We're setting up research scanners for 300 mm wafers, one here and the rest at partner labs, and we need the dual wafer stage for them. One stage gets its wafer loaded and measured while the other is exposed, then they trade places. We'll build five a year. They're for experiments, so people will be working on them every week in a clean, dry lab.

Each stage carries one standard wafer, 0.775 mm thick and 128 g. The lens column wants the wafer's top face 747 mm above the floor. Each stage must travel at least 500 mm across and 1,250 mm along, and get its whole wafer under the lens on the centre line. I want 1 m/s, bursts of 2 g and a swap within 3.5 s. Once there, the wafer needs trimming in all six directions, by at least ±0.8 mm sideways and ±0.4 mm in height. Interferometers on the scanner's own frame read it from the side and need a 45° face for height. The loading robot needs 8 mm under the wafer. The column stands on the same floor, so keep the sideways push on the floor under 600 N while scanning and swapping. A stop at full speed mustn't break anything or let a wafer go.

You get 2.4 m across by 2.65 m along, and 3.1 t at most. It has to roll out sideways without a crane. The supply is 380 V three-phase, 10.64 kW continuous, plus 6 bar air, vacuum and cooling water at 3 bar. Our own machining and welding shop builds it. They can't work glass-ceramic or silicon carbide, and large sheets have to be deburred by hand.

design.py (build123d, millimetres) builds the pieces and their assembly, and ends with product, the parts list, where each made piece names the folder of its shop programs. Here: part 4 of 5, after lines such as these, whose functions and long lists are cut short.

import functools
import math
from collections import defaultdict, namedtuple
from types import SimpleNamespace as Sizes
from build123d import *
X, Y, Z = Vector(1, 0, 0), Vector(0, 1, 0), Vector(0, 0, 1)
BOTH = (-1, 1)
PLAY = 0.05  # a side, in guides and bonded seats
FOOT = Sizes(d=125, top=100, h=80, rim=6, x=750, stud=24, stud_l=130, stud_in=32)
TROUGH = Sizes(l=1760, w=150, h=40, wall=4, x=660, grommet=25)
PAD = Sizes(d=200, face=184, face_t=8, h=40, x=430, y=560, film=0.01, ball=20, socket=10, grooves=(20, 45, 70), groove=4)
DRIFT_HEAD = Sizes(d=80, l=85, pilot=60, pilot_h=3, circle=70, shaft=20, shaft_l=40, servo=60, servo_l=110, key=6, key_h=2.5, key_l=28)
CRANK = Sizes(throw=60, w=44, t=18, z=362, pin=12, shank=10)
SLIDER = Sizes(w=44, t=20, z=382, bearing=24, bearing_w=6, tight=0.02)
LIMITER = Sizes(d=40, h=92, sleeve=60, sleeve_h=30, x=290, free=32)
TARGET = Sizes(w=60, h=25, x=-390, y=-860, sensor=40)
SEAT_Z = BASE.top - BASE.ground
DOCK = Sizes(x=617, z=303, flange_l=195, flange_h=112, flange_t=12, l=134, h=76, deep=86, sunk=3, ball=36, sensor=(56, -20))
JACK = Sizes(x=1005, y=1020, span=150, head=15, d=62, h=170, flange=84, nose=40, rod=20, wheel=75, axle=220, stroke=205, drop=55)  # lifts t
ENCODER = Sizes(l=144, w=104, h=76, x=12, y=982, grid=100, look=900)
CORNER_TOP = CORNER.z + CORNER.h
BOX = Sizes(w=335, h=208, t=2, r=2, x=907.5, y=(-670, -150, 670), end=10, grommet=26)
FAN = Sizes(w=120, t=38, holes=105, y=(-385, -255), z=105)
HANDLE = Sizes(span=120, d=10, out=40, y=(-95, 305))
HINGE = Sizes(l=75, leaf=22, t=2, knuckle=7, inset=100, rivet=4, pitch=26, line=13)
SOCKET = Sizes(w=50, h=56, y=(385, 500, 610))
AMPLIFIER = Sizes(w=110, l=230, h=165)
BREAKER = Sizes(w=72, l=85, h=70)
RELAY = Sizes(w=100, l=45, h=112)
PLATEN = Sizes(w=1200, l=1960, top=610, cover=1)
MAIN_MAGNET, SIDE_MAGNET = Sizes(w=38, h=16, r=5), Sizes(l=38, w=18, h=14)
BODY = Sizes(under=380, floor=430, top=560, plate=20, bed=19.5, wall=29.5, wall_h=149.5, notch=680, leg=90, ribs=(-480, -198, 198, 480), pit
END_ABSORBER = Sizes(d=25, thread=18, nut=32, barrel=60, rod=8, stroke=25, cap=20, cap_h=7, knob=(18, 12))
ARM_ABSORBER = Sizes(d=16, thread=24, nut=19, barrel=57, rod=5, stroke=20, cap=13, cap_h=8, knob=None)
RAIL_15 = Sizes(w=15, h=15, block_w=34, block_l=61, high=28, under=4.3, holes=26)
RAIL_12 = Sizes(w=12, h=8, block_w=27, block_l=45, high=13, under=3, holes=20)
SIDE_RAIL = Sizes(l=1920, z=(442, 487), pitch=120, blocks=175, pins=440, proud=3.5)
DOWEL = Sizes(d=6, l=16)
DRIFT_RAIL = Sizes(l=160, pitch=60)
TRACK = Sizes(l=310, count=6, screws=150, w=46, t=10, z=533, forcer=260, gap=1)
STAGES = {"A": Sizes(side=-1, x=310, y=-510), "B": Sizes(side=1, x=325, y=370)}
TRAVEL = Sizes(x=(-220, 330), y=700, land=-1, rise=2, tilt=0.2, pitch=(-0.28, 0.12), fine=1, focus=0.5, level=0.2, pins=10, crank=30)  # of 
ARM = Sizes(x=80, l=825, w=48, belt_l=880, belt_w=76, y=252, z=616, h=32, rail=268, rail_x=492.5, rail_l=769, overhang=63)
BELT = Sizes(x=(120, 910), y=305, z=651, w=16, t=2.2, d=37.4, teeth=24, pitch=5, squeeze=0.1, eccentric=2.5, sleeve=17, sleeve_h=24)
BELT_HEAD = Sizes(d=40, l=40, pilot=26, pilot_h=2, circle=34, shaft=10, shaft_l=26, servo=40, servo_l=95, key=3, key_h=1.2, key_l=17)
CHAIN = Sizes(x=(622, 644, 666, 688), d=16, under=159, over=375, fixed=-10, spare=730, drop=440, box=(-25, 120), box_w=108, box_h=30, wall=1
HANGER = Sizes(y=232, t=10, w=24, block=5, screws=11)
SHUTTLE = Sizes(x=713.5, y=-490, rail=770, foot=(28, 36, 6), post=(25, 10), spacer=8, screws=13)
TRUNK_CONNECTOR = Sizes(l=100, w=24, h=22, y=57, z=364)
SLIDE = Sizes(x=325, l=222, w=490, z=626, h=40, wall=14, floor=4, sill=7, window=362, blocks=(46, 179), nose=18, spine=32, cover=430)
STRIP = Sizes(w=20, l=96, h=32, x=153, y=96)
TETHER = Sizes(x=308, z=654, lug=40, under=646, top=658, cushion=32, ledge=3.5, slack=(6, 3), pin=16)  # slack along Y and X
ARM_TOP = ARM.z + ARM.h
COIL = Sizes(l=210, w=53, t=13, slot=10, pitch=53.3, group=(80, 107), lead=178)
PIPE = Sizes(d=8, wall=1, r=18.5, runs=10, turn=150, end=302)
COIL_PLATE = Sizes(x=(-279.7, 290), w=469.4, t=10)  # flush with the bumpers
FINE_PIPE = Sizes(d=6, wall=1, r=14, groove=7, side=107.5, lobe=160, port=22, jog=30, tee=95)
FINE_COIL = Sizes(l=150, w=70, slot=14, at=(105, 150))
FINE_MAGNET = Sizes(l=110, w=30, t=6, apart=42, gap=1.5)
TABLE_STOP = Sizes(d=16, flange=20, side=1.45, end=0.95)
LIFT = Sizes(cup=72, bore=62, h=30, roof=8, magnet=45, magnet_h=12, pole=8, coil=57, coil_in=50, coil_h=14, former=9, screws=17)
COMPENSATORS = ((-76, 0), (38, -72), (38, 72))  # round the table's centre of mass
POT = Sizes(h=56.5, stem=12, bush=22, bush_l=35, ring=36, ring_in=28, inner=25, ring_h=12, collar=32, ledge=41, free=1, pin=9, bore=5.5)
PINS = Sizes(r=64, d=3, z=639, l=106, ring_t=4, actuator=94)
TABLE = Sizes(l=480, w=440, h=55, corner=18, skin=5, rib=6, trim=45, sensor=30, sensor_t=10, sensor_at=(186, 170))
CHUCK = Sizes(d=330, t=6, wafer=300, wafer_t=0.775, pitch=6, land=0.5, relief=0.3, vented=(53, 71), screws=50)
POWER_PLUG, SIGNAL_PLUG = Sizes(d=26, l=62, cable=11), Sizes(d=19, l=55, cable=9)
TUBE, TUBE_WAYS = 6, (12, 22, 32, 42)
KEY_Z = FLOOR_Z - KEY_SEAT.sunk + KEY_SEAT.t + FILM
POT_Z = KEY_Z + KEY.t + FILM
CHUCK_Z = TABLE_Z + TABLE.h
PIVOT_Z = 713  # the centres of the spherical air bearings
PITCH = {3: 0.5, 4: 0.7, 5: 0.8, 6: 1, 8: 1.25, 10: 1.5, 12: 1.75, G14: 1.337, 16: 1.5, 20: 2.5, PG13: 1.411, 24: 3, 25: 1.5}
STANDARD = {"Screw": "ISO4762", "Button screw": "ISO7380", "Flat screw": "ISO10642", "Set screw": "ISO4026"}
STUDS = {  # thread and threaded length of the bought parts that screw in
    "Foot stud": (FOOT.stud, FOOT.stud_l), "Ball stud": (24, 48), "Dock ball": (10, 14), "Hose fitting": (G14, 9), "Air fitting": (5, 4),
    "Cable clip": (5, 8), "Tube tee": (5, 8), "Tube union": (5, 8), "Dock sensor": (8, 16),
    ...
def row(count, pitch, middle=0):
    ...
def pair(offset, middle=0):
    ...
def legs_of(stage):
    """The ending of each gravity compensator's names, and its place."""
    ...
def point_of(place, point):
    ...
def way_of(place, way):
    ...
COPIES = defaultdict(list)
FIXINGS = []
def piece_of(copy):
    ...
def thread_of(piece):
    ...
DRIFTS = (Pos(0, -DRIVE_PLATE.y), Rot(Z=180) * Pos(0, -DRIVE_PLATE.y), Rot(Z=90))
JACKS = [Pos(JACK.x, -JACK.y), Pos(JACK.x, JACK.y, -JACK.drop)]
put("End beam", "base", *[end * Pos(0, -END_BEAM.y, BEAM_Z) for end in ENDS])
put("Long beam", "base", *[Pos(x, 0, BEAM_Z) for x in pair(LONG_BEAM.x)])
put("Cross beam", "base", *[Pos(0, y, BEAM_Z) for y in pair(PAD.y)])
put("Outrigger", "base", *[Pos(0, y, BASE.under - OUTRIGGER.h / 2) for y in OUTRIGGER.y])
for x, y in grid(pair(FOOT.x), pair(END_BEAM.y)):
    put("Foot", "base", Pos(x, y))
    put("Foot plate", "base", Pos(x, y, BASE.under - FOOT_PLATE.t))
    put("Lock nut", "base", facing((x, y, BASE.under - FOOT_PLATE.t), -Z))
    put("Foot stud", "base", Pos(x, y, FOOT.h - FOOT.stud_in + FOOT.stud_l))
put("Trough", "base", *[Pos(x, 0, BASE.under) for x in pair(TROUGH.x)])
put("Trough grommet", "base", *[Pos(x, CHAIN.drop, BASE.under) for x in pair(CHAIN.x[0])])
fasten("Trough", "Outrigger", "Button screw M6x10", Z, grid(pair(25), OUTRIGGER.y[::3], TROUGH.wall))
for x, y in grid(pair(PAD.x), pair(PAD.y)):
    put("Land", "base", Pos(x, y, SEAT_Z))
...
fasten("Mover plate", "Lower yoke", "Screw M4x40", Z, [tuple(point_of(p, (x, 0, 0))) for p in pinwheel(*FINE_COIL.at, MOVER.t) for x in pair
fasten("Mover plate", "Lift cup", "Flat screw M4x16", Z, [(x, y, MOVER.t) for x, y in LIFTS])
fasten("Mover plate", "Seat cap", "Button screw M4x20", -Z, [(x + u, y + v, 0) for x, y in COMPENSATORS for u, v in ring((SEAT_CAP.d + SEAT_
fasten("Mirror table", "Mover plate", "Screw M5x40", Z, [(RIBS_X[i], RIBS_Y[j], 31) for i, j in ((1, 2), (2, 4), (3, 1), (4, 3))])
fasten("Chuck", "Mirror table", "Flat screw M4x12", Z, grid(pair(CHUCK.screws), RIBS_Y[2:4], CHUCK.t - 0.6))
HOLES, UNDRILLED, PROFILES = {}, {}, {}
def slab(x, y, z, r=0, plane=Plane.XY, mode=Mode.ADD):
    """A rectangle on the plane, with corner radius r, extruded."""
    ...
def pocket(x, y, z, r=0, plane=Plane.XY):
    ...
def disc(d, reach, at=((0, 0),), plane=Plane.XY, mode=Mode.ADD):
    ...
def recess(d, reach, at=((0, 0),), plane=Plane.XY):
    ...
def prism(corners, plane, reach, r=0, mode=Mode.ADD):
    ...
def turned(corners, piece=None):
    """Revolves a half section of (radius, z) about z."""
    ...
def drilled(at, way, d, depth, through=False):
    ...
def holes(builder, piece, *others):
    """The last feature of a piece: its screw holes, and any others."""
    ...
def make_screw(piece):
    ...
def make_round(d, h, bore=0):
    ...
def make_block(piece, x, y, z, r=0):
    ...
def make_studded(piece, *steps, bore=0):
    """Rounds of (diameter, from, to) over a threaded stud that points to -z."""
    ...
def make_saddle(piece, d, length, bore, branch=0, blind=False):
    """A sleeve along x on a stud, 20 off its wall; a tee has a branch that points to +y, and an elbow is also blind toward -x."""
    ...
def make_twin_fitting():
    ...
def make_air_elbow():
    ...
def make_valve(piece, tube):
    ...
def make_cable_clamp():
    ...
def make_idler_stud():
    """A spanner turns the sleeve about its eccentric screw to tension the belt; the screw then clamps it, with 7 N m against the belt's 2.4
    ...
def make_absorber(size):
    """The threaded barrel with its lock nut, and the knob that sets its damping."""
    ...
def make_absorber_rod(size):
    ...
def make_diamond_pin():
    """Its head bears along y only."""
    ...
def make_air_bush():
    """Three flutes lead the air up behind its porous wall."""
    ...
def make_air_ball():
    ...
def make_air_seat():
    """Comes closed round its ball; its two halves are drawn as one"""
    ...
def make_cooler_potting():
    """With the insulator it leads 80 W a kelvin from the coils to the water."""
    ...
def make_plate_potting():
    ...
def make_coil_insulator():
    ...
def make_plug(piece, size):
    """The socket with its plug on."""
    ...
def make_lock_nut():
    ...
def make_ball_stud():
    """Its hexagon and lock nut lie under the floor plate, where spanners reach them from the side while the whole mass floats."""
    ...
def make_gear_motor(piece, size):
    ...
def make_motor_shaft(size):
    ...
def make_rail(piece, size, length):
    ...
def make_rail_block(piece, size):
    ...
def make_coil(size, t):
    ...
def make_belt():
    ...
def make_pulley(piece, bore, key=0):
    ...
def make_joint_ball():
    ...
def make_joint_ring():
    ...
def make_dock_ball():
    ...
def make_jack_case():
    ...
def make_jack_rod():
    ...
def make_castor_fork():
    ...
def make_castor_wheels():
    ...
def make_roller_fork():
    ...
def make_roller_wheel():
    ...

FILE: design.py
def make_fan():
    """Frame, hub, blades and finger guard."""
    with BuildPart() as fan:
        slab(FAN.w, FAN.w, (0, FAN.t), 6)
        recess(FAN.w - 5, (0, FAN.t))
        disc(44, (4, FAN.t))
        with BuildSketch(Plane.XY.offset(FAN.t - 2)):
            for r in (50, 41, 32):
                Circle(r)
                Circle(r - 2, mode=Mode.SUBTRACT)
            for angle in (45, -45):
                Rectangle(FAN.w, 4, rotation=angle)
        extrude(amount=2)
        with Locations((0, 0, FAN.t / 2 - 2)):
            with PolarLocations(36, 7):
                Box(36, 26, 1.5, rotation=(40, 0, 0))
        holes(fan, "Fan")
    return fan.part


def make_handle():
    with BuildPart() as handle:
        slab(HANDLE.span + HANDLE.d, HANDLE.d, (-HANDLE.out, HANDLE.out), 16, Plane.XZ)
        pocket(HANDLE.span - HANDLE.d, HANDLE.d, (-HANDLE.out, HANDLE.out - HANDLE.d), 6, Plane.XZ)
        pocket(2 * HANDLE.span, HANDLE.d, (-HANDLE.out, 0))
        holes(handle, "Handle")
    return handle.part


def make_lid_hinge():
    """Both leaves as one, since the lids are screwed shut in use"""
    pin = [(HINGE.t + 0.5, HINGE.t + 0.5)]
    with BuildPart() as hinge:
        disc(HINGE.knuckle, HINGE.l, pin, Plane.XZ)
        for y in row(4, HINGE.l / 5):
            recess(HINGE.knuckle, pair(0.4, y), pin, Plane.XZ)
        disc(3, HINGE.l, pin, Plane.XZ)
        slab((-HINGE.leaf, HINGE.t), HINGE.l, (0, HINGE.t))
        slab((0, HINGE.t), HINGE.l, (-HINGE.leaf, 0))
        holes(hinge, "Lid hinge", *[drilled(p, -way, HINGE.rivet + 0.1, HINGE.t, True) for way, seats in HINGE_RIVETS.values() for p in seats])
    return hinge.part


def make_rivet():
    r, grip = HINGE.rivet / 2, HINGE.t + BOX.t
    head = [(0, 1.2 * r), (0.7 * r, 1.05 * r), (1.35 * r, 0.6 * r), (1.75 * r, 0), (r, 0)]
    with BuildPart() as rivet:
        turned(head + [(x, -grip - z) for x, z in head[::-1]])
    return rivet.part


def make_panel_socket():
    with BuildPart() as socket:
        slab(SOCKET.w + 10, SOCKET.h + 30, (-8, 0), 4)
        slab(SOCKET.w + 4, SOCKET.h + 4, (-36, 0), 4)
        pocket(SOCKET.w - 6, SOCKET.h - 6, (-22, 0), 3)
        slab(20, 32, (-22, -8), 2)
        holes(socket, "Panel socket")
    return socket.part


def make_heavy_plug():
    with BuildPart() as plug:
        slab(43.4, 93, (0, 4), 4)
        slab(43, 73, (4, 26), 5)
        prism([(-34, 26), (34, 26), (28, 62), (-28, 62)], Plane.YZ, 40)
        disc(36, (62, 76))  # M32 gland, for a bundle of 18 to 25
        slab(50, 12, (14, 34))
        holes(plug, "Heavy plug")
    return plug.part


def make_grommet(hole, t):
    bore, r = CHAIN.d / 2 + 0.2, hole / 2
    with BuildPart() as grommet:
        turned([(bore, -3), (r, -3), (r + 1.5, 0), (r, 0), (r, t), (r + 3, t), (r + 3, t + 3), (bore, t + 3)])
    return grommet.part


def make_amplifier(piece):
    with BuildPart() as amplifier:
        slab(AMPLIFIER.w, AMPLIFIER.l, (0, AMPLIFIER.h))
        for x in row(7, 14):
            pocket(pair(4, x), AMPLIFIER.l, (AMPLIFIER.h - 25, AMPLIFIER.h))
        holes(amplifier, piece)
    return amplifier.part


def make_stop_button():
    with BuildPart() as button:
        slab(40, 156, (0, 4), 6)
        slab(70, 70, (0, 56), 6)
        turned([(0, 56), (12, 56), (12, 70), (20, 70), (20, 78), (15, 83), (0, 84)])
        holes(button, "Stop button")
    return button.part


def make_grid_read_head():
    with BuildPart() as head:
        slab(70, (0, 5), (-42, -18))
        slab(40, (0, 46), (-42, 0))
        holes(head, "Grid read head")
    return head.part


def make_water_union(pipe, d):
    with BuildPart() as union:
        disc(d, (-9, 11))
        recess(pipe.d - 0.08, (-9, 0))
        recess(pipe.d - 2 * pipe.wall, (0, 2))
        recess(pipe.d, (2, 11))
    return union.part


def make_pin_actuator():
    with BuildPart() as case:
        slab((-12, 22), 24, (0, 4), 2)
        slab(24, 24, (0, 22), 2)
        pocket(12.1, 12.1, (2, 10 + TRAVEL.pins))
        pocket((-12, 0), 8.1, (2, 10 + TRAVEL.pins))
        holes(case, "Pin actuator")
    return case.part


def make_pin_actuator_slide():
    with BuildPart() as slide:
        slab(12, 12, (0, 8))
        slab((-24, 0), 8, (PINS.ring_t, PINS.ring_t + 2.5))
        holes(slide, "Pin actuator slide")
    return slide.part


# ---------------------------------------------------------------- Materials and finishes
STEEL, ALUMINIUM, SHEET, STAINLESS, ACETAL = "mild steel S235", "aluminium 6061-T6", "aluminium 5052-H32", "stainless steel 316", "acetal (POM)"
FRAME_PAINT, BODY_PAINT, BLACK, GREY, BRIGHT = "#23282b paint", "#3c3e42 paint", "#1d1d20 anodised", "#55544f anodised", "aluminium"
MADE = {piece: look for look, pieces in {
    (STEEL, FRAME_PAINT): "End beam, Long beam, Cross beam, Outrigger, Foot plate",
    (STEEL, BODY_PAINT): "Floor plate, Rib, Side wall, End plate, Drive plate",
    (STEEL, "nickel"): "Foot, Land, Switch target, Limiter post, Lifting bush, Upper yoke, Lower yoke, Lift cup, Pole disc",
    (STEEL, "phosphated steel"): "Back iron, Magnet tile",
    (ALUMINIUM, BRIGHT): "Pad body, Crank, Slider, Corner plate right, Corner plate left, Corner back, Corner end, Corner strip, Dock flange, Dock block, "
                         "Jack cheek, Jack head, Finger, Cable strip, Socket end, Inner end, Vent end, Water manifold, End band, Side band, Fork plate, Fork jaw, "
                         "Shoe, Belt clamp, Belt jaw, Seat cap, Pin ring, Coil former, Slide stop, Chuck, Cover bar",
    (ALUMINIUM, BLACK): "Trough, Encoder housing, Air manifold, Plain arm, Belt arm, Slide body, Striker, Loop hanger, Chain post, Post foot, Carrier, Coil plate, Mover plate",
    (ALUMINIUM, "#99958a anodised"): "Corner cover",
    (ALUMINIUM, GREY): "Distributor, Stop block, Carriage plate, Bracket, Slide cover",
    (ALUMINIUM, "nickel"): "Mirror table, Angle mirror",
    (SHEET, BRIGHT): "Loop tray, Splash wall",
    (SHEET, "#d3d5dc paint"): "Drive tub, Service tub, Drive lid, Service lid",
    (STAINLESS, "stainless steel"): "Corner lid, Crank pin, Cooling pipe, Fine pipe, Yoke spacer, Key seat, Compensator pot, Plunger",
    (STAINLESS, "#a3a3a8 paint"): "Platen cover",
    (ACETAL, "#1d1d20 plastic"): "Side bumper, Nose bumper, Chain spacer",
    (ACETAL, "#e9e6cf plastic"): "Loop spacer, Table stop",
    ("phenolic laminate", "#7a4a22 plastic"): "Coil housing",
    ("phenolic laminate", "#242426 plastic"): "Loop terminal, Chain terminal",
    ("PTFE", "white plastic"): "Skid",
    ("sintered bronze", "bronze"): "Cross key",
    ("rubber NBR", "#d9d08e rubber"): "Fork buffer, Fork pad",
    ("rubber NBR", "black rubber"): "Loop pad, Arm pad",
    ("rubber NR", "black rubber"): "Tether cushion",
    ("FR4", "green plastic"): "Hall board",
}.items() for piece in pieces.split(", ")}

DRIFT_MOTOR = "servo gear motor 400 W 380 V with encoder, planetary gearbox 80 mm 10:1"
BELT_MOTOR = "servo gear motor 200 W 380 V with encoder, planetary gearbox 40 mm 5:1"
GUIDE_15, GUIDE_12 = "linear ball guide HGH15, rail and blocks", "linear ball guide MGN12H stainless, rail and blocks"
LINEAR_MOTOR = "iron-core linear motor 300 N, 750 N peak, coil unit and magnet tracks 310 long"
JACK_ACTUATOR = "electric screw actuator 24 V 90 W, 12 kN, 205 stroke, self-locking"
PIN_ACTUATOR = "guided voice coil actuator 24 V 6 W, 10 N, 10 stroke"
END_SHOCK = "hydraulic shock absorber M25 x 1.5, 25 stroke, 80 J, adjustable, self-returning, with lock nut"
ARM_SHOCK = "hydraulic shock absorber M16 x 1.5, stainless, 20 stroke, 30 J, self-returning, with lock nut"
AIR_SPHERE = "porous spherical air bearing, 30 mm sphere, 150 N at 5 bar, ball captive in its seat"
FIXED_CASTOR = "heavy-duty fixed castor 100 mm, steel wheel, 2000 kg, plate holes 105 x 80"
CASTOR, IDLER, SPHERICAL = "twin castor 75 mm, steel wheels, 1200 kg", "idler pulley T5 24 teeth, on an eccentric sleeve", "spherical plain bearing GE8 stainless"
P = functools.partial
BOUGHT = {  # shape, what is ordered, material, finish, grams
    "Foot stud": (P(make_studded, "Foot stud"), f"ROD M{FOOT.stud}x{FOOT.stud_l}"),
    "Lock nut": (make_lock_nut, "ISO4032 M24"),
    "Dowel": (P(make_round, DOWEL.d, DOWEL.l), f"ISO2338 {DOWEL.d}x{DOWEL.l}"),
    "Tile dowel": (P(make_round, DOWEL.d, DOWEL.l + 4), f"ISO2338 {DOWEL.d}x{DOWEL.l + 4}"),
    "Diamond pin": (make_diamond_pin, "diamond locating pin 6 g6 x 16, m6 shank, stainless", "stainless steel", "stainless steel", 3),
    "Rivet": (make_rivet, f"RIVET {HINGE.rivet}x{HINGE.t + BOX.t}"),
    "Crank bearing inner": (P(make_round, 15.8, SLIDER.bearing_w, CRANK.pin), "BEARING 6901"),
    "Crank bearing outer": (P(make_round, SLIDER.bearing, SLIDER.bearing_w, 16.4), "BEARING 6901"),
    "Pad face": (P(make_round, PAD.face, PAD.face_t), "porous graphite air bearing disc 184 x 8, lapped", "graphite", "dark grey plastic", 380),
    "Ball stud": (make_ball_stud, "ball mounting screw M24, 20 mm ball", "steel", "steel", 260),
    "Drift motor": (P(make_gear_motor, "Drift motor", DRIFT_HEAD), DRIFT_MOTOR, "steel", "black paint", 3300),
    "Drift shaft": (P(make_motor_shaft, DRIFT_HEAD), DRIFT_MOTOR, "steel", "steel", 150),
    "Drift rail": (P(make_rail, "Drift rail", RAIL_15, DRIFT_RAIL.l), GUIDE_15, "steel", "steel", 290),
    "Drift block": (P(make_rail_block, "Drift block", RAIL_15), GUIDE_15, "steel", "steel", 180),
    "Limiter sleeve": (P(make_round, LIMITER.sleeve, LIMITER.sleeve_h, LIMITER.d), "rubber buffer ring 60 x 40 x 30", "rubber", "black rubber", 55),
    "Dock ball": (make_dock_ball, "docking half ball 28 mm, M10 stud", "steel", "chrome", 140),
    "Dock sensor": (P(make_studded, "Dock sensor", (6.5, -DOCK.h, -16), (12, 0, 10)), "inductive proximity sensor M8, long barrel, 24 V", "stainless steel", "stainless steel", 25),
    "Jack case": (make_jack_case, JACK_ACTUATOR, "aluminium", "aluminium", 2600),
    "Jack rod": (make_jack_rod, JACK_ACTUATOR, "steel", "chrome", 640),
    "Castor fork": (make_castor_fork, CASTOR, "steel", "zinc steel", 1100),
    "Castor wheels": (make_castor_wheels, CASTOR, "steel", "blackened steel", 2270),
    "Roller fork": (make_roller_fork, FIXED_CASTOR, "steel", "zinc steel", 1850),
    "Roller wheel": (make_roller_wheel, FIXED_CASTOR, "steel", "blackened steel", 3700),
    "Stop button": (make_stop_button, "emergency stop button in a box, two contacts 24 V", "plastic", "#c0281e plastic", 220),
    "Grid read head": (make_grid_read_head, "two-axis optical read head 5 V", "aluminium", "black paint", 180),
    "Grid plate": (P(make_block, "Grid plate", ENCODER.grid, ENCODER.grid, (-2, 0)), "cross grating 100 x 100 x 2", "glass", "chrome", 50),
    "Hose fitting": (P(make_studded, "Hose fitting", (18, 0, 8), (22, 8, 28), (19, 28, 33), bore=8), "push-in fitting G1/4", "brass", "#2f7fd6 plastic", 30),
    "Air fitting": (P(make_studded, "Air fitting", (9, 0, 4), (12, 4, 16), bore=2.5), "push-in fitting M5", "brass", "#2f7fd6 plastic", 4),
    "Bulkhead union": (P(make_studded, "Bulkhead union", (11.5, -22, -9), (18, 0, 8), (22, 8, 28), (19, 28, 33), bore=8.2),
                       "push-in bulkhead reducer G1/4, 12 to 8 mm", "brass", "#2f7fd6 plastic", 35),

    "Twin fitting": (make_twin_fitting, "push-in Y fitting G1/4 for two 6 mm tubes", "brass", "#2f7fd6 plastic", 35),
    "Air elbow": (make_air_elbow, "push-in elbow M5, for 4 mm tube", "brass", "#2f7fd6 plastic", 7),
    "Air plug": (P(make_studded, "Air plug", (8, 0, 3)), "blanking plug M5 with sealing ring", "brass", "nickel", 2),
    "Vacuum valve": (P(make_valve, "Vacuum valve", TUBE), "3/2 solenoid valve for vacuum, normally open, 24 V 2 W", "plastic", "light grey plastic", 60),
    "Air guard": (P(make_valve, "Air guard", 8), "check valve with pressure switch 24 V, for 8 mm tube", "plastic", "light grey plastic", 70),
    "Leak sensor": (P(make_block, "Leak sensor", 42, 26, (0, 16), 3), "water leak sensor 24 V", "plastic", "light grey plastic", 30),
    "Safety relay": (P(make_block, "Safety relay", RELAY.w, RELAY.l, (0, RELAY.h), 2),
                     "safety relay 24 V, PL e: two-channel inputs, monitored reset, feedback loop, instant and delayed force-guided outputs", "plastic", "yellow plastic", 380),
    "Tube elbow": (P(make_saddle, "Tube elbow", 17, 30, 8.2, 34, True), "push-in elbow for 8 mm tube, M5 mounting stud", "PA6", "white plastic", 12),
    "Cable clamp": (make_cable_clamp, "split strain relief clamp for four 16 mm cables", "PA6", "black plastic", 28),
    "Earth stud": (P(make_studded, "Earth stud", (12, 0, 2), (8, 2, 9)), "earth terminal stud M5 with toothed washer", "brass", "brass", 6),
    "Breaker": (P(make_block, "Breaker", BREAKER.w, BREAKER.l, (0, BREAKER.h), 2), "circuit breaker C32 with type B residual current trip 30 mA, 400 V 32 A", "plastic", "light grey plastic", 500),
    "Cable clip": (P(make_saddle, "Cable clip", 24, 14, 18), "cable clip, M5 stud", "PA6", "white plastic", 4),
    "Tube tee": (P(make_saddle, "Tube tee", 17, 30, 8.2, 34), "push-in tee for 8 mm tube, M5 mounting stud", "PA6", "white plastic", 12),
    "Tube union": (P(make_saddle, "Tube union", 26, 36, 12.2), "push-in reducer 12 to 8 mm, M5 mounting stud", "PA6", "#2f7fd6 plastic", 16),
    "Water union": (P(make_water_union, PIPE, 14), "push-in union for 8 mm tube", "PA6", "#2f7fd6 plastic", 5),
    "Fine union": (P(make_water_union, FINE_PIPE, 10.5), "push-in union for 6 mm tube", "PA6", "#2f7fd6 plastic", 3),
    "Fan": (make_fan, "fan 120 x 38, 24 V 7 W, with finger guard", "plastic", "black plastic", 300),
    "Handle": (make_handle, "bow handle 120 mm, M5", "aluminium", "chrome", 50),
    "Lid hinge": (make_lid_hinge, "butt hinge 75 x 50 x 2, stainless", "stainless steel", "stainless steel", 70),
    "Panel socket": (make_panel_socket, "keyed modular panel socket 400 V 32 A", "plastic", "dark grey plastic", 110),
    "Heavy plug": (make_heavy_plug, "keyed heavy-duty connector size 10B, modular: 6 poles 500 V 16 A, 24 signal poles and earth, socket and plug", "aluminium", "#55585c paint", 280),
    "Grommet": (P(make_grommet, BOX.grommet, BOX.t), "grommet for 16 mm cable, 26 mm hole", "rubber", "black rubber", 5),
    "Trough grommet": (P(make_grommet, TROUGH.grommet, TROUGH.wall), "grommet for 16 mm cable, 25 mm hole in a 4 mm wall", "rubber", "black rubber", 6),
    "Planar amplifier": (P(make_amplifier, "Planar amplifier"), "current amplifier 380 V 4000 W, 14 kW peak, 12 channels of 8 A, 20 A peak, with thermistor inputs", "aluminium", "aluminium", 5200),
    "Axis amplifier": (P(make_amplifier, "Axis amplifier"), "multi-axis servo amplifier 380 V 1200 W, 13 axes of 3 A, 9 A peak", "aluminium", "black paint", 4600),
    "Power supply": (P(make_block, "Power supply", 110, 125, (0, 60), 2), "power supply 24 V 240 W with fuse", "aluminium", "aluminium", 900),
    "Contactor": (P(make_block, "Contactor", 45, 70, (0, 85), 3), "safety contactor 400 V 38 A with mirror contact, coil 24 V", "plastic", "light grey plastic", 420),
    "Main magnet": (P(make_block, "Main magnet", MAIN_MAGNET.w, MAIN_MAGNET.w, (0, MAIN_MAGNET.h), MAIN_MAGNET.r), "NdFeB N48 block magnet 38 x 38 x 16, magnetised through 16", "NdFeB", "nickel", 171),
    "Side magnet": (P(make_block, "Side magnet", SIDE_MAGNET.l, SIDE_MAGNET.w, (0, SIDE_MAGNET.h)), "NdFeB N48H block magnet 38 x 18 x 14, magnetised through 18", "NdFeB", "nickel", 72),
    "Side rail": (P(make_rail, "Side rail", RAIL_15, SIDE_RAIL.l), f"{GUIDE_15}, {SIDE_RAIL.l} long", "steel", "steel", 2700),
    "Side block": (P(make_rail_block, "Side block", RAIL_15), f"{GUIDE_15}, {SIDE_RAIL.l} long", "steel", "steel", 180),
    "Magnet track": (P(make_block, "Magnet track", TRACK.l - 0.8, TRACK.w, (0, TRACK.t)), LINEAR_MOTOR, "steel", "stainless steel", 1030),
    "Forcer": (P(make_block, "Forcer", TRACK.forcer, TRACK.w, (0, RAIL_15.high - TRACK.t - TRACK.gap), 2), LINEAR_MOTOR, "steel", "black plastic", 1300),
    "Tape scale": (P(make_block, "Tape scale", 1520, 10, (0, 0.3)), "self-adhesive steel tape scale, 20 um pitch", "steel", "gold", 35),
    "Scale read head": (P(make_block, "Scale read head", 56, 18, (0, RAIL_15.high - 1.5), 2), "optical read head 5 V", "aluminium", "black paint", 45),
    "End absorber": (P(make_absorber, END_ABSORBER), END_SHOCK, "steel", "nickel", 280),
    "End absorber rod": (P(make_absorber_rod, END_ABSORBER), END_SHOCK, "steel", "chrome", 35),
    "Arm absorber": (P(make_absorber, ARM_ABSORBER), ARM_SHOCK, "stainless steel", "blackened steel", 100),
    "Arm absorber rod": (P(make_absorber_rod, ARM_ABSORBER), ARM_SHOCK, "stainless steel", "chrome", 14),
    "Overtravel switch": (P(make_block, "Overtravel switch", TARGET.sensor, TARGET.sensor, (-TARGET.sensor, 0), 2), "inductive proximity sensor 24 V, 40 mm cube, 15 mm range", "plastic", "light grey plastic", 120),
    "Switch plug": (P(make_block, "Switch plug", 22, (-22, 0), 46, 2), "keyed M12 connector in a wall box, 24 V, socket and plug", "plastic", "light grey plastic", 40),
    "Arm rail": (P(make_rail, "Arm rail", RAIL_12, ARM.rail_l), GUIDE_12, "steel", "blackened steel", 500),
    "Long arm rail": (P(make_rail, "Long arm rail", RAIL_12, (-ARM.rail_l / 2, ARM.rail_l / 2 + ARM.overhang)), GUIDE_12, "steel", "blackened steel", 540),
    "Arm block": (P(make_rail_block, "Arm block", RAIL_12), GUIDE_12, "steel", "steel", 54),
    "Trough rail": (P(make_rail, "Trough rail", RAIL_12, SHUTTLE.rail), f"{GUIDE_12}, {SHUTTLE.rail} long", "steel", "blackened steel", 500),
    "Trough block": (P(make_rail_block, "Trough block", RAIL_12), f"{GUIDE_12}, {SHUTTLE.rail} long", "steel", "steel", 54),
    "Belt motor": (P(make_gear_motor, "Belt motor", BELT_HEAD), BELT_MOTOR, "steel", "black paint", 950),
    "Belt shaft": (P(make_motor_shaft, BELT_HEAD), BELT_MOTOR, "steel", "steel", 28),
    "Pulley": (P(make_pulley, "Pulley", BELT_HEAD.shaft, BELT_HEAD.key), "timing pulley T5 24 teeth, 10 mm bore with keyway", "aluminium", "aluminium", 55),
    "Idler": (P(make_pulley, "Idler", BELT.sleeve + 0.06), IDLER, "aluminium", "aluminium", 60),
    "Idler stud": (make_idler_stud, IDLER, "steel", "steel", 44),
    "Belt": (make_belt, "timing belt 16 T5 1700, white polyurethane", "TPU", "white plastic", 65),
    "Tether pin": (P(make_studded, "Tether pin", (7.96, 0, TETHER.pin), (13, TETHER.pin, TETHER.pin + 5.5)), "shoulder screw ISO 7379 8 x 16 M6, stainless", "stainless steel", "stainless steel", 14),
    "Joint ball": (make_joint_ball, SPHERICAL, "stainless steel", "chrome", 4),
    "Joint ring": (make_joint_ring, SPHERICAL, "stainless steel", "stainless steel", 3),
    "Air bush": (make_air_bush, "porous graphite air bushing 12 x 22 x 35", "graphite", "dark grey plastic", 15),
    "Air ball": (make_air_ball, AIR_SPHERE, "graphite", "dark grey plastic", 18),
    "Air seat": (make_air_seat, AIR_SPHERE, "aluminium", "aluminium", 32),
    "Stage socket": (P(make_plug, "Stage socket", POWER_PLUG), "keyed circular power connector M23, 8 poles and earth, 630 V 28 A, socket and plug", "brass", "nickel", 120),
    "Signal socket": (P(make_plug, "Signal socket", SIGNAL_PLUG), "keyed circular connector M16, 24 poles 1 A, socket and plug", "brass", "nickel", 55),
    "Terminal block": (P(make_block, "Terminal block", STRIP.w, STRIP.l, (0, STRIP.h), 2), "three-tier pluggable terminal block, 54 poles 500 V 24 A, keyed", "plastic", "green plastic", 110),
    "Trunk connector": (P(make_block, "Trunk connector", TRUNK_CONNECTOR.w, TRUNK_CONNECTOR.l, (0, TRUNK_CONNECTOR.h), 1),
                        "keyed modular connector, 48 poles 500 V 25 A, 72 signal poles and earth, socket and plugs", "plastic", "dark grey plastic", 130),
    "Coil insulator": (make_coil_insulator, "glass-reinforced thermal bonding tape 0.5 mm, 3 W/mK, 6 kV", "plastic", "light grey plastic", 190),
    "Cooler potting": (make_cooler_potting, "alumina-filled epoxy potting resin, 3 W/mK", "resin", "black plastic", 3700),
    "Plate potting": (make_plate_potting, "low-viscosity thermal epoxy potting resin, 2 W/mK", "resin", "black plastic", 70),
    "Cable gland": (P(make_studded, "Cable gland", (21, 0, 5), (18, 5, 14), bore=10), "cable gland M16 for 5 to 10 mm cable", "PA6", "black plastic", 6),
    "Coarse coil": (P(make_coil, COIL, COIL.t), "bonded flat-wire coil 210 x 53 x 13 with thermistor", "copper", "copper", 760),
    "Fine coil": (P(make_coil, FINE_COIL, COIL_PLATE.t), "bonded wire coil 150 x 70 x 10", "copper", "copper", 520),
    "Lift coil": (P(make_round, LIFT.coil, LIFT.coil_h, LIFT.coil_in), "bonded wire coil 57 x 50 x 14", "copper", "copper", 50),
    "Upper magnet": (P(make_block, "Upper magnet", FINE_MAGNET.l, FINE_MAGNET.w, (0, FINE_MAGNET.t)), "NdFeB N48 magnet 110 x 30 x 6", "NdFeB", "nickel", 148),
    "Lower magnet": (P(make_block, "Lower magnet", FINE_MAGNET.l, FINE_MAGNET.w, (0, FINE_MAGNET.t)), "NdFeB N48H magnet 110 x 30 x 6", "NdFeB", "nickel", 148),
    "Lift magnet": (P(make_round, LIFT.magnet, LIFT.magnet_h), "NdFeB N48 disc magnet 45 x 12", "NdFeB", "nickel", 143),
    "Outer ring magnet": (P(make_round, POT.ring, POT.ring_h, POT.ring_in), "NdFeB N52 ring magnet 36 x 28 x 12, radial", "NdFeB", "nickel", 36),
    "Inner ring magnet": (P(make_round, POT.inner, POT.ring_h, POT.stem + PLAY), "NdFeB N52 ring magnet 25 x 12 x 12, axial", "NdFeB", "nickel", 34),
    "Gap probe": (P(make_studded, "Gap probe", (7, -30.5, -18)), "eddy-current gap sensor M8, 24 V", "stainless steel", "stainless steel", 10),
    "Height probe": (P(make_studded, "Height probe", (11, 0, 3.7)), "capacitive gap sensor M8", "stainless steel", "stainless steel", 7),
    "Position detector": (P(make_studded, "Position detector", (14, 0, 3.5)), "optical position sensor M8, 5 V", "aluminium", "black paint", 5),
    "Pin actuator": (make_pin_actuator, PIN_ACTUATOR, "steel", "black paint", 70),
    "Pin actuator slide": (make_pin_actuator_slide, PIN_ACTUATOR, "aluminium", "aluminium", 6),
    "Lift pin": (P(make_round, PINS.d, PINS.l), "alumina rod 3 x 106", "ceramic", "white plastic", 3),
    "Table sensor": (P(make_block, "Table sensor", TABLE.sensor, TABLE.sensor, (-TABLE.sensor_t, 0), 9), "alignment mark plate 30 x 30 x 10, chrome on quartz", "glass", "chrome", 18),
}
# Screws are A4-80, which the magnets don't pull; those on moving bodies are set with threadlocker
BOUGHT.update({piece: (P(make_screw, piece), f"{STANDARD[kind]} M{size}") for piece in COPIES for kind, _, size in [piece.rpartition(" M")] if kind in STANDARD})


def folder_of(piece):
    return piece.lower().replace(" ", "_")


@functools.cache
def shape_of(piece):
    return BOUGHT[piece][0]() if piece in BOUGHT else globals()["make_" + folder_of(piece)]()


def copies(piece):
    return [copy.at * shape_of(piece) for copy in COPIES[piece]]


def entry_of(piece):
    if piece in MADE:
        entry = dict(zip(("folder", "material", "finish"), (folder_of(piece), *MADE[piece])))
    else:
        entry = dict(zip(("bought", "material", "finish", "grams"), BOUGHT[piece][1:]))
    threads = [(False, h.d, h.at, h.at + h.way * h.thread) for h in HOLES.get(piece, ()) if h.kind == "tap"]
    if piece in STUDS and len(BOUGHT[piece]) > 2:
        threads.append((True, STUDS[piece][0], (0, 0, 0), (0, 0, -STUDS[piece][1])))
    threads += {"Jack rod": [(True, 12, (0, 0, 0), (0, 0, -18))], "Castor fork": [(False, 12, (0, 0, 45), (0, 0, 22))]}.get(piece, [])
    if threads:
        entry["threads"] = [{"male": male, "d": d, "pitch": PITCH[d], "from": a, "to": b} for male, d, a, b in threads]
    return entry


# ---------------------------------------------------------------- Joins
def joined(piece, other, how, count=1):
    """Each copy of a piece with the nearest copies of the other on its body."""
    return [[copy.name, mate.name, how] for copy in COPIES[piece]
            for mate in sorted((c for c in COPIES[other] if c.body == copy.body), key=lambda c: (c.at.position - copy.at.position).length)[:count]]

def list_joins():
    pairs = [("Long beam", "End beam", "weld", 2), ("Cross beam", "Long beam", "weld", 2), ("Outrigger", "Long beam", "weld", 2), ("Foot plate", "End beam", "weld"),  # MIG fillets
             ("Crank pin", "Crank", "press"), ("Crank bearing inner", "Crank pin", "press"), ("Crank bearing outer", "Slider", "press"),
             ("Limiter sleeve", "Limiter post", "press"), ("Dowel", "Carrier", "press"),
             ("Dowel", "Side wall", "press"), ("Dowel", "Carriage plate", "press"), ("Table stop", "Coil plate", "press"),
             ("Tile dowel", "Back iron", "press"), ("Diamond pin", "Back iron", "press"), ("Diamond pin", "Carrier", "press"), ("Platen cover", "Main magnet", "glue", 4),
             ("Water union", "Cooling pipe", "press"), ("Fine union", "Fine pipe", "press")]  # a union holds by its toothed collet and seals by its own O-ring
    bonded = [("Pad face", "Pad body"), ("Main magnet", "Magnet tile"), ("Side magnet", "Magnet tile"), ("Cover bar", "Back iron"), ("Cover bar", "Platen cover"),
              ("Grid plate", "Floor plate"), ("Tape scale", "Side wall"),
              ("Fork buffer", "Fork jaw"), ("Fork pad", "Fork plate"), ("Coarse coil", "Coil housing"), ("Hall board", "Coil housing"),
              ("Cooling pipe", "Cooler potting"), ("Cooler potting", "Carrier"), ("Coil insulator", "Cooler potting"), ("Coarse coil", "Coil insulator"),
              ("Joint ring", "Tether cushion"), ("Tether cushion", "Carrier"), ("Plain arm", "Arm pad"), ("Belt arm", "Arm pad"), ("Yoke spacer", "Upper yoke"),
              ("Air bush", "Compensator pot"), ("Air ball", "Plunger"), ("Air seat", "Seat cap"),
              ("Fine coil", "Coil plate"), ("Lift coil", "Coil former"), ("Upper magnet", "Upper yoke"), ("Lower magnet", "Lower yoke"),
              ("Upper yoke", "Mover plate"), ("Lift magnet", "Lift cup"), ("Pole disc", "Lift magnet"), ("Outer ring magnet", "Compensator pot"), ("Inner ring magnet", "Plunger"),
              ("Key seat", "Carrier"), ("Fine pipe", "Plate potting"), ("Plate potting", "Coil plate"), ("Loop pad", "Loop terminal"), ("Loop pad", "Slide body"),
              ("Lift pin", "Pin ring"), ("Angle mirror", "Mirror table"), ("Table sensor", "Mirror table")]  # epoxy
    sheets = [f"{section} {leaf}-1" for section in ("Drive", "Service") for _ in BOTH for leaf, (_, seats) in HINGE_RIVETS.items() for _ in seats]
    riveted = joined("Rivet", "Lid hinge", "stake") + [[rivet.name, sheet, "stake"] for rivet, sheet in zip(COPIES["Rivet"], sheets)]
    return riveted + [join for spec in pairs + [(*b, "glue") for b in bonded] for join in joined(*spec)]


# ---------------------------------------------------------------- Axes
def one(piece, ending, k=0):
    """The k-th copy of a piece on the bodies whose names have that ending."""
    return [copy.name for copy in COPIES[piece] if copy.body.endswith(ending)][k]


FINE_AXES = [[f"fine {axis}{leg}" for axis in "XYZ"] for leg in ("", 2, 3)]
# (coil, rated, peak) at the compensator. Flat coils give 110 N each in 0.45 T, and work in pairs. Lift coils give 20 N each and 75 N peak,
# on longer levers than the compensators', and only trim what these leave. Several coils share each axis, and one is named
FINE_DRIVES = {"fine Y": (2, 220, 660), "fine X2": (3, 220, 660), "fine X3": (1, 220, 660), "fine Z": (0, 28, 105), "fine Z2": (1, 44, 165), "fine Z3": (2, 37, 139)}


def list_axes():
    joints, loops, couples, drives, springs, tools = [], [], [], [], [], []

    def joint(name, kind, on, moves, at, axis, reach=None, **more):
        limits = {} if reach is None else {"range": reach if isinstance(reach, (list, dict)) else pair(reach)}
        joints.append({"name": name, "type": kind, "on": on, "moves": moves, "at": at, "axis": axis, **limits, **more})

    def drive(name, fixed, moving, rated, peak, speed, **more):
        drives.append({"joint": name, "by": [fixed, moving], "rated": rated, "peak": peak, "speed": speed, **more})

    # The balance mass floats on its pads; cranks 1 and 2 set its X and Rz, crank 3 its Y
    for n, drift in enumerate(DRIFTS, 1):
        pin, rail = point_of(drift, (0, CRANK.throw, SLIDER.z + SLIDER.bearing_w / 2)), point_of(drift, (0, CRANK.throw, BODY.floor - 10))
        joint(f"drift crank {n}", "hinge", "base", f"crank {n}", point_of(drift, (0, 0, SEAT_Z)), Z, TRAVEL.crank)
        drive(f"drift crank {n}", f"Drift motor-{n}", f"Drift shaft-{n}", 12, 36, 140)
        if n == 1:
            joint("mass turn", "hinge", "crank 1", "slider 1", pin, Z)
            joint("mass Y", "slide", "slider 1", "mass", rail, Y, 45)
        else:
            joint(f"drift slider {n}", "slide", "mass", f"slider {n}", rail, way_of(drift, Y), 45)
            loops.append({"between": [f"crank {n}", f"slider {n}"], "at": pin, "axis": Z})

    for n, jack in enumerate(JACKS, 1):
        joint(f"jack {n}", "slide", "base", f"jack {n}", point_of(jack, (0, 0, CORNER_TOP)), -Z, [0, JACK.stroke + jack.position.Z])
        joint(f"castor {n}", "hinge", f"jack {n}", f"castor {n}", point_of(jack, (0, 0, JACK.axle)), Y)
        drive(f"jack {n}", f"Jack case-{n}", f"Jack rod-{n}", 10000, 12000, 2.4, brake=True)

    for wheel in COPIES["Roller wheel"]:
        joint(wheel.body, "hinge", "base", wheel.body, wheel.at.position, Y)

    for piece, size in (("End absorber", END_ABSORBER), ("Arm absorber", ARM_ABSORBER)):
        for case, rod in zip(COPIES[piece], COPIES[piece + " rod"]):
            joint(rod.body, "slide", case.body, rod.body, point_of(case.at, (0, 0, size.barrel - 10)), way_of(case.at, -Z), [0, size.stroke])

    for k, (n, s) in enumerate(STAGES.items(), 1):
        across = sorted(s.side * (x - s.x) for x in TRAVEL.x)
        along = pair(TRAVEL.y, -s.y)
        tether, pivot = point_of(s.centre, (TETHER.x, 0, TETHER.z)), point_of(s.centre, (*COMPENSATORS[0], PIVOT_Z))
        # The carrier floats on the field with six freedoms. They stand here in series, through carriage, slide and tether, which carry none of its weight
        joint(f"{n} coarse Y", "slide", "mass", f"carriage {n}", point_of(s.station, (PLATEN.w / 2 + 10, 0, SIDE_RAIL.z[1])), Y, along)
        joint(f"{n} coarse X", "slide", f"carriage {n}", f"slide {n}", point_of(s.centre, (SLIDE.x + SLIDE.l / 2, ARM.rail, ARM_TOP + 5)), X, across)
        joint(f"{n} coarse Z", "slide", f"slide {n}", f"tether {n}", tether, Z, [TRAVEL.land, TRAVEL.rise])
        joint(f"{n} coarse", "ball", f"tether {n}", f"carrier {n}", tether, Z,
              {"tilt": sorted(-s.side * a for a in TRAVEL.pitch), "lean": pair(TRAVEL.tilt), "turn": pair(TRAVEL.tilt)})
        # The table floats without contact. Each compensator's air films give X, Y and Z under a ball, and six of these nine set the table's pose
        for i, (leg, place) in enumerate(legs_of(n)):
            spot, films = s.centre * Pos(*place), (KEY_Z - 1, POT_Z - 1, POT_Z + POT.ledge - POT.bush_l / 2)
            chain = [f"carrier {n}", f"key {leg}", f"pot {leg}", f"plunger {leg}"]
            for axis, on, moves, way, z in zip(FINE_AXES[i], chain, chain[1:], (X, Y, Z), films):
                controlled, stopped = (TRAVEL.focus, TABLE_STOP.end) if way is Z else (TRAVEL.fine, TABLE_STOP.side)
                joint(f"{n} {axis}", "slide", on, moves, point_of(spot, (0, 0, z)), way, controlled if axis in FINE_DRIVES else stopped, lifts_off=way is not Z)
            if i:
                loops.append({"between": [f"plunger {leg}", f"table {n}"], "type": "ball", "at": point_of(spot, (0, 0, PIVOT_Z)), "axis": Z})
            # Its ring magnets are a spring of nearly constant force, with no wire
            magnet = next(c for c in COPIES["Inner ring magnet"] if c.body == f"plunger {leg}")
            springs.append({"copy": magnet.name, "from": [f"pot {leg}", magnet.at.position], "to": [f"plunger {leg}", magnet.at.position + Z * POT.ring_h]})
        joint(f"{n} fine", "ball", f"plunger {n}", f"table {n}", pivot, Z, dict.fromkeys(("tilt", "lean", "turn"), pair(TRAVEL.level)))
        joint(f"{n} lift pins", "slide", f"carrier {n}", f"pins {n}", point_of(s.centre, (PINS.actuator, 0, PINS.z + 4)), Z, [0, TRAVEL.pins])
        joint(f"{n} belt drive", "hinge", f"carriage {n}", f"pulley {n}", point_of(s.station, (BELT.x[1], BELT.y, BELT.z)), Z)
        joint(f"{n} idler", "hinge", f"carriage {n}", f"idler {n}", point_of(s.station, (BELT.x[0], BELT.y, BELT.z + BELT.w / 2)), Z)
        joint(f"{n} X loop", "slide", f"carriage {n}", f"X bend {n}", point_of(s.station, (s.loop + HANGER.block, ARM.rail, ARM_TOP + 5)), X, [x / 2 for x in across])
        joint(f"{n} Y loop", "slide", "base", f"Y bend {n}", COPIES["Trough block"][k - 1].at.position + Z * 5, Y, [y / 2 for y in along])
        couples += [
            {"follows": f"{n} belt drive", "drive": f"{n} coarse X", "ratio": s.side * 360 / (BELT.teeth * BELT.pitch), "between": [f"Pulley-{k}", f"Belt jaw-{k}"], "belt": f"Belt-{k}"},
            {"follows": f"{n} idler", "drive": f"{n} belt drive", "between": [f"Idler-{k}", f"Pulley-{k}"], "belt": f"Belt-{k}"},
            # A rolling loop's cables move its spacer half as far as their moving end
            {"follows": f"{n} X loop", "drive": f"{n} coarse X", "ratio": 0.5, "cable": True},
            {"follows": f"{n} Y loop", "drive": f"{n} coarse Y", "ratio": 0.5, "cable": True}]
        track, magnet = (min(COPIES[piece], key=lambda c: (c.at.position - pivot).length).name for piece in ("Magnet track", "Main magnet"))
        # Carriage and slide have motors of their own, which keep them beside the carrier
        drive(f"{n} coarse Y", track, f"Forcer-{k}", 300, 750, 1100)
        drive(f"{n} coarse X", f"Belt motor-{k}", f"Belt shaft-{k}", 157, 470, 1100)  # 3 and 9 N m at the pulley
        # Planar motor: 17 N a group for each A/mm2. Hovering takes 0.8 kW and rated X and Y together 3.3 of the amplifier's 4; 2.4 g takes 13 of its 14 kW, for 50 ms.
        # All twelve coils and the magnets under them share each axis, though one of each is named
        for axis, coil, rated, peak, speed in (("coarse Y", 0, 520, 1500, 1100), ("coarse X", 1, 520, 1500, 1100), ("coarse Z", 2, 950, 2400, 20),
                                               ("coarse.tilt", 3, 290, 740, 2), ("coarse.lean", 4, 70, 210, 2), ("coarse.turn", 5, 160, 460, 2)):
            drive(f"{n} {axis}", magnet, one("Coarse coil", n, coil), rated, peak, speed)
        for axis, (coil, rated, peak) in FINE_DRIVES.items():
            if "Z" in axis:
                drive(f"{n} {axis}", one("Lift coil", n, coil), one("Lift magnet", n, coil), rated, peak, 20)
            else:
                drive(f"{n} {axis}", one("Fine coil", n, coil), one("Upper magnet", n, 2 * coil), rated, peak, 100)
        drive(f"{n} lift pins", f"Pin actuator-{k}", f"Pin actuator slide-{k}", 10, 25, 20)
        tools.append({"on": f"Chuck-{k}", "at": point_of(s.centre, (0, 0, CHUCK_Z + CHUCK.t)), "payload_kg": 0.128})
    return {"joints": joints, "loops": loops, "couples": couples, "drives": drives, "springs": springs, "tools": tools}


def list_show():
    """Stage B scans and steps under the lens while A is measured; they pass on their own sides, and A takes over."""
    def trim(stage, shift, turn=(0, 0, 0)):
        """The compensators' places for a table that is shifted, and turned by so many mrad about X, Y and Z."""
        moved = [Vector(shift) + Vector(turn).cross(Vector(place)) / 1000 for place in COMPENSATORS]
        return {f"{stage} {axis}": value for axes, leg in zip(FINE_AXES, moved) for axis, value in zip(axes, leg) if axis in FINE_DRIVES}

    def go(seconds, a, b, recoil, others):
        """a, b: where the chucks go; recoil: the cranks' angles for the mass's X and Y."""
        move = {"drift crank 1": recoil[0], "drift crank 2": -recoil[0], "drift crank 3": recoil[1], **others}
        for (n, s), (x, y) in zip(STAGES.items(), (a, b)):
            move[f"{n} coarse X"] = x - s.side * s.x
            move[f"{n} coarse Y"] = y - s.y
        return {"move": move, "seconds": seconds}

    return [go(1.0, (-60, -620), (60, 420), (2, 3), {"A coarse Z": 0.3, "B coarse Z": 0.3} | trim("B", (0, 0, 0.3))),
            go(0.5, (100, -620), (60, 620), (2, -7), trim("A", (0.6, 0, 0)) | trim("B", (0, 0.6, 0.3), (0, 1, 0))),
            go(0.4, (100, -450), (-60, 620), (4, -13), trim("A", (0.6, 0, 0), (0, 0, 1)) | trim("B", (-0.6, 0.6, 0.3), (1, 1, 0))),
            go(0.5, (-100, -450), (-60, 420), (4, -6), trim("A", (-0.6, 0, 0), (0, 0, 1)) | trim("B", (-0.6, -0.6, 0.3), (1, 1, 1))),
            go(0.8, (-320, -400), (320, 400), (0, -6), trim("A", (0, 0, 0)) | trim("B", (0, 0, 0))),
            go(1.4, (-320, 450), (320, -450), (0, -6), trim("A", (0, 0, 0.3))),
            go(0.9, (0, 620), (0, -660), (0, -4), trim("A", (0, 0.6, 0.3), (1, 1, 0))),
            go(0.6, (0, 420), (0, -660), (0, 4), trim("A", (0, -0.6, 0.3), (1, 1, 0)) | {"B lift pins": TRAVEL.pins})]


# ---------------------------------------------------------------- Order of assembly
def steps_for(chosen, way, travel):
    """One step for each direction that these copies come from; way is in the piece's own coordinates."""
    ways = defaultdict(list)
    for copy in chosen:
        ways[tuple(round(v, 3) + 0.0 for v in way_of(copy.at, way))].append(copy.name)
    return [{"put": names, "from": direction, "travel": travel} for direction, names in ways.items()]


def tighten(piece, into=None, stage="", only=None, clear=15):
    owners = {c.name for k, c in enumerate(COPIES[piece]) if c.body.endswith(stage) and (only is None or k in only)}
    screws = [f.copy for f in FIXINGS if f.owner in owners and (into is None or into in f.into)]
    return steps_for(screws, Z, max((thread_of(piece_of(c))[1] for c in screws), default=0) + clear)


def fit(pieces, way=Z, travel=120, stage="", only=None, screws=True, singly=False):
    """Each piece in turn, followed by its screws."""
    steps = []
    for piece in pieces.split(", "):
        chosen = [c for k, c in enumerate(COPIES[piece]) if c.body.endswith(stage) and (only is None or k in only)]
        for lot in [[c] for c in chosen] if singly else [chosen]:
            steps += steps_for(lot, way, travel)
        steps += tighten(piece, None, stage, only) if screws else []
    return steps


def fit_unit(fixed, moving, way=Z, travel=120, stage="", body=""):
    """The two parts of a bought unit go in together."""
    steps = []
    for copy in (c for c in COPIES[fixed] if c.body.endswith(stage) and c.body.startswith(body)):
        nearest = lambda part: min(COPIES[fixed], key=lambda c: (c.at.position - part.at.position).length)
        steps += steps_for([copy], way, travel)
        steps[-1]["put"] += [part.name for part in COPIES[moving] if nearest(part) is copy]
    return steps


def fit_studs(into, stage="", but=""):
    return steps_for([f.copy for f in FIXINGS if f.owner is None and into in f.into and f.copy.body.endswith(stage) and piece_of(f.copy) != but], Z, 40)


def aside(name, steps, way=Z, travel=500):
    return [{"group": name, "steps": steps}, {"put": ["@" + name], "from": way, "travel": travel}]

def list_order():
    order = fit("Long beam, Cross beam", Z, 300) + fit("End beam", -Y) + fit("Outrigger, Foot plate", -Z)
    order += fit("Foot stud", -Z) + fit("Lock nut", stage="base") + fit("Foot", -Z, 40) + fit_unit("Roller fork", "Roller wheel", -X, 200) + tighten("Roller fork")
    order += fit("Trough, Trough rail") + fit("Trough block", X, SHUTTLE.rail) + fit("Trough grommet, Land, Cable clamp", stage="base")
    for n in STAGES:
        post = fit("Post foot, Chain post", stage=n, screws=False) + tighten("Post foot", "Chain post", n)
        order += aside(f"chain post {n}", post) + tighten("Post foot", "Trough block", n) + fit("Chain spacer", stage=n)
    order += fit_studs("Long beam") + fit_studs("Cross beam")
    order += fit_unit("Drift motor", "Drift shaft", Z, 300) + fit("Drive plate, Limiter post, Limiter sleeve, Switch target, Crank") + fit_studs("Crank") + fit("Crank pin")
    for n in (1, 2, 3):
        slider = fit_unit("Drift rail", "Drift block")[n - 1:n] + fit("Slider", -Z, stage=str(n)) + fit_unit("Crank bearing outer", "Crank bearing inner", -Z, stage=str(n))
        order += aside(f"drift slider {n}", slider)
    order += fit("Pad face, Pad body") + fit_studs("Pad body")

    order += fit(PLATES, -Y) + fit("Corner back", Z, 300) + fit("Corner end", X) + fit("Jack cheek", Z, 200) + fit("Corner strip, Dock flange, Dock block", -Y) + fit_studs("Dock block")
    order += fit("Corner lid", Z, only=(0, 2)) + fit("Corner lid", -Z, only=(1, 3)) + fit("Corner cover, Stop button, Jack head")
    order += fit_unit("Jack case", "Jack rod", Z, 200) + tighten("Jack case") + fit_unit("Castor fork", "Castor wheels", -Z, 100)
    order += fit("Encoder housing, Grid read head, Distributor") + fit_studs("Distributor") + fit("Air manifold, Cable strip", -Y) + fit_studs("Air manifold") + fit_studs("End beam")

    side_box = fit("Drive tub, Service tub", Z, 300, screws=False) + fit("Fan, Handle, Grommet", Z, 40) + fit("Panel socket", -Z, 40) + fit("Water manifold", Z, 250)
    side_box += tighten("Drive tub", "Fan") + [step for part in ("Handle", "Panel socket", "Water manifold") for step in tighten("Service tub", part)] + fit_studs("Water manifold") + fit("Splash wall", -Z, 120)
    side_box += fit("Socket end, Inner end, Vent end", Z, 250, singly=True) + fit_studs("Socket end") + fit_studs("Inner end") + fit_studs("Vent end") + fit("Heavy plug")
    for tub, unit, *_ in UNITS:
        side_box += fit(unit, Z, 250) + tighten(tub, unit)
    order += aside("side box", side_box) + tighten("Drive tub", "Outrigger", clear=BOX.h) + tighten("Service tub", "Outrigger", clear=BOX.h) + fit("Drive lid, Service lid, Lid hinge, Rivet")

    body = fit("Floor plate, Rib", screws=False) + tighten("Floor plate", "Rib") + fit("Side wall", X) + fit("End plate", -Y, screws=False) + fit("Lifting bush", -Z, 60)
    body += tighten("End plate") + fit_studs("End plate") + fit("Grid plate, Overtravel switch, Ball stud", -Z) + fit("Lock nut", stage="mass") + fit("Dowel", stage="mass")
    order += aside("balance body", body + fit_studs("Floor plate")) + tighten("Floor plate", "Drift rail")
    order += fit("Back iron, Tile dowel, Diamond pin", stage="mass") + fit("Magnet tile, Cover bar", singly=True)
    # A screw jig lowers each magnet onto its adhesive: the main magnets first, then the sideways ones between them
    sideways = range(len(COPIES["Side magnet"]))
    order += fit("Main magnet", Z, 25) + fit("Side magnet", Z, 25, only=sideways[:len(sideways) // 2]) + fit("Side magnet", Z, 25, only=sideways[len(sideways) // 2:])
    order += fit("Platen cover") + fit("Side band", X) + fit("End band", -Y)
    order += fit("Fork plate, Fork jaw, Fork buffer, Fork pad, Switch plug, Finger", -Y)
    order += fit("Tape scale, Side rail") + fit("Magnet track", singly=True) + fit("Forcer", -Z) + fit("Side block", X, SIDE_RAIL.l, singly=True)
    for k, absorber in enumerate(fit_unit("End absorber", "End absorber rod", Z, 60)):
        order += aside(f"end stop {k + 1}", fit("Stop block", only=[k], screws=False) + [absorber], way_of(COPIES["Stop block"][k].at, -Y), 120) + tighten("Stop block", only=[k])

    for k, (n, s) in enumerate(STAGES.items()):
        out = X * s.side
        tray = fit("Carriage plate", stage=n, screws=False) + fit("Scale read head", stage=n) + tighten("Carriage plate", "Scale read head", n)
        tray += fit_studs("Carriage plate", n) + fit("Dowel", stage=f"carriage {n}") + fit("Loop terminal, Loop pad, Loop tray, Trunk connector, Chain terminal", -Z, stage=f"carriage {n}") + fit("Cable clamp", stage=n)
        order += aside(f"carriage {n}", tray, out) + tighten("Carriage plate", "Side block", n) + tighten("Carriage plate", "Forcer", n)
        absorbers = fit_unit("Arm absorber", "Arm absorber rod", Z, 40)
        for hand, (arm, way) in enumerate((("Plain arm", -Y), ("Belt arm", Y))):
            bar = fit(arm, stage=n, screws=False) + fit("Arm pad", -way, only=[2 * k + hand])
            for stop in (4 * k + 2 * hand, 4 * k + 2 * hand + 1):
                bar += aside(f"slide stop {stop + 1}", fit("Slide stop", only=[stop]) + [absorbers[stop]], -Z, 60)
            order += fit("Bracket", way, 30, only=[2 * k + hand]) + aside(f"{arm.lower()} {n}", bar + tighten(arm, "Slide stop", n)) + tighten(arm, "Bracket", n)
        order += fit("Arm rail, Long arm rail", stage=n) + fit("Arm block", X, 320, n, singly=True)
        order += fit_unit("Belt motor", "Belt shaft", -Z, 60, n) + tighten("Belt arm", "Belt motor", n)
        order += fit("Pulley", stage=n) + fit_studs("Pulley", n) + fit_unit("Idler stud", "Idler", stage=n) + tighten("Idler stud", stage=n)
        order += [{"put": [one("Belt", n)], "in_place": "wound"}]
        order += aside(f"slide {n}", fit("Slide body, Terminal block, Loop pad", stage=f"slide {n}") + fit_studs("Slide body", n, "Tether pin"))
        order += aside(f"loop guide {n}", fit("Loop hanger, Loop spacer", -Z, stage=n)) + fit("Shoe, Belt clamp, Striker, Belt jaw", stage=n)

        carrier = fit("Carrier", stage=n) + fit("Cooling pipe", -Z, stage=n) + [{"put": [one("Cooler potting", n)], "in_place": "poured"}] + fit("Coil insulator", -Z, stage=n)
        carrier += aside(f"coils {n}", fit("Coil housing, Coarse coil, Hall board", stage=n, screws=False, singly=True), -Z) + tighten("Coil housing", stage=n) + fit("Skid", -Z, stage=n)
        carrier += fit("Side bumper, Nose bumper", -Y, stage=n) + fit("Water union, Dowel, Diamond pin, Tether cushion, Key seat", stage=f"carrier {n}")
        carrier += fit_studs("Key seat", n) + fit_studs("Carrier", n) + fit_unit("Joint ring", "Joint ball", Z, 40, n)
        order += aside(f"carrier {n}", carrier) + fit("Tether pin, Slide cover", stage=n)

        order += fit("Coil former, Lift coil, Pin ring, Lift pin", stage=n)
        order += fit_unit("Pin actuator", "Pin actuator slide", stage=n) + tighten("Pin actuator", stage=n) + tighten("Pin actuator slide", stage=n)
        order += fit("Cross key, Compensator pot, Air bush, Plunger, Inner ring magnet, Outer ring magnet", stage=n) + fit_unit("Air seat", "Air ball", stage=n)
        # The fine motor is closed round its coil plate on the bench, upside down, and goes onto the carrier's dowels as one
        plate = fit("Coil plate, Fine pipe", -Z, stage=n, screws=False) + [{"put": [one("Plate potting", n)], "in_place": "poured"}]
        plate += fit("Fine union, Fine coil, Table stop", stage=n) + fit_studs("Coil plate", n)
        mover = fit("Mover plate, Upper yoke, Upper magnet, Yoke spacer", -Z, stage=n, screws=False) + fit("Lift cup", stage=n) + tighten("Mover plate", "Lift cup", n) + fit("Lift magnet, Pole disc", stage=n)
        mover += fit_studs("Mover plate", n) + fit("Seat cap", -Z, stage=n) + tighten("Mover plate", "Seat cap", n) + aside(f"coil plate {n}", plate, -Z)
        for yoke in range(4 * k, 4 * k + 4):
            mover += aside(f"lower yoke {yoke + 1}", fit("Lower yoke", only=[yoke]) + fit("Lower magnet", only=[2 * yoke, 2 * yoke + 1]), -Z)
        order += aside(f"fine motor {n}", mover + tighten("Mover plate", "Lower yoke", n)) + tighten("Coil plate", stage=n) + fit("Mirror table, Angle mirror, Table sensor", stage=n)
        order += aside(f"chuck {n}", fit("Chuck", stage=n, screws=False) + fit_studs("Chuck", n)) + tighten("Chuck", stage=n)
    return order
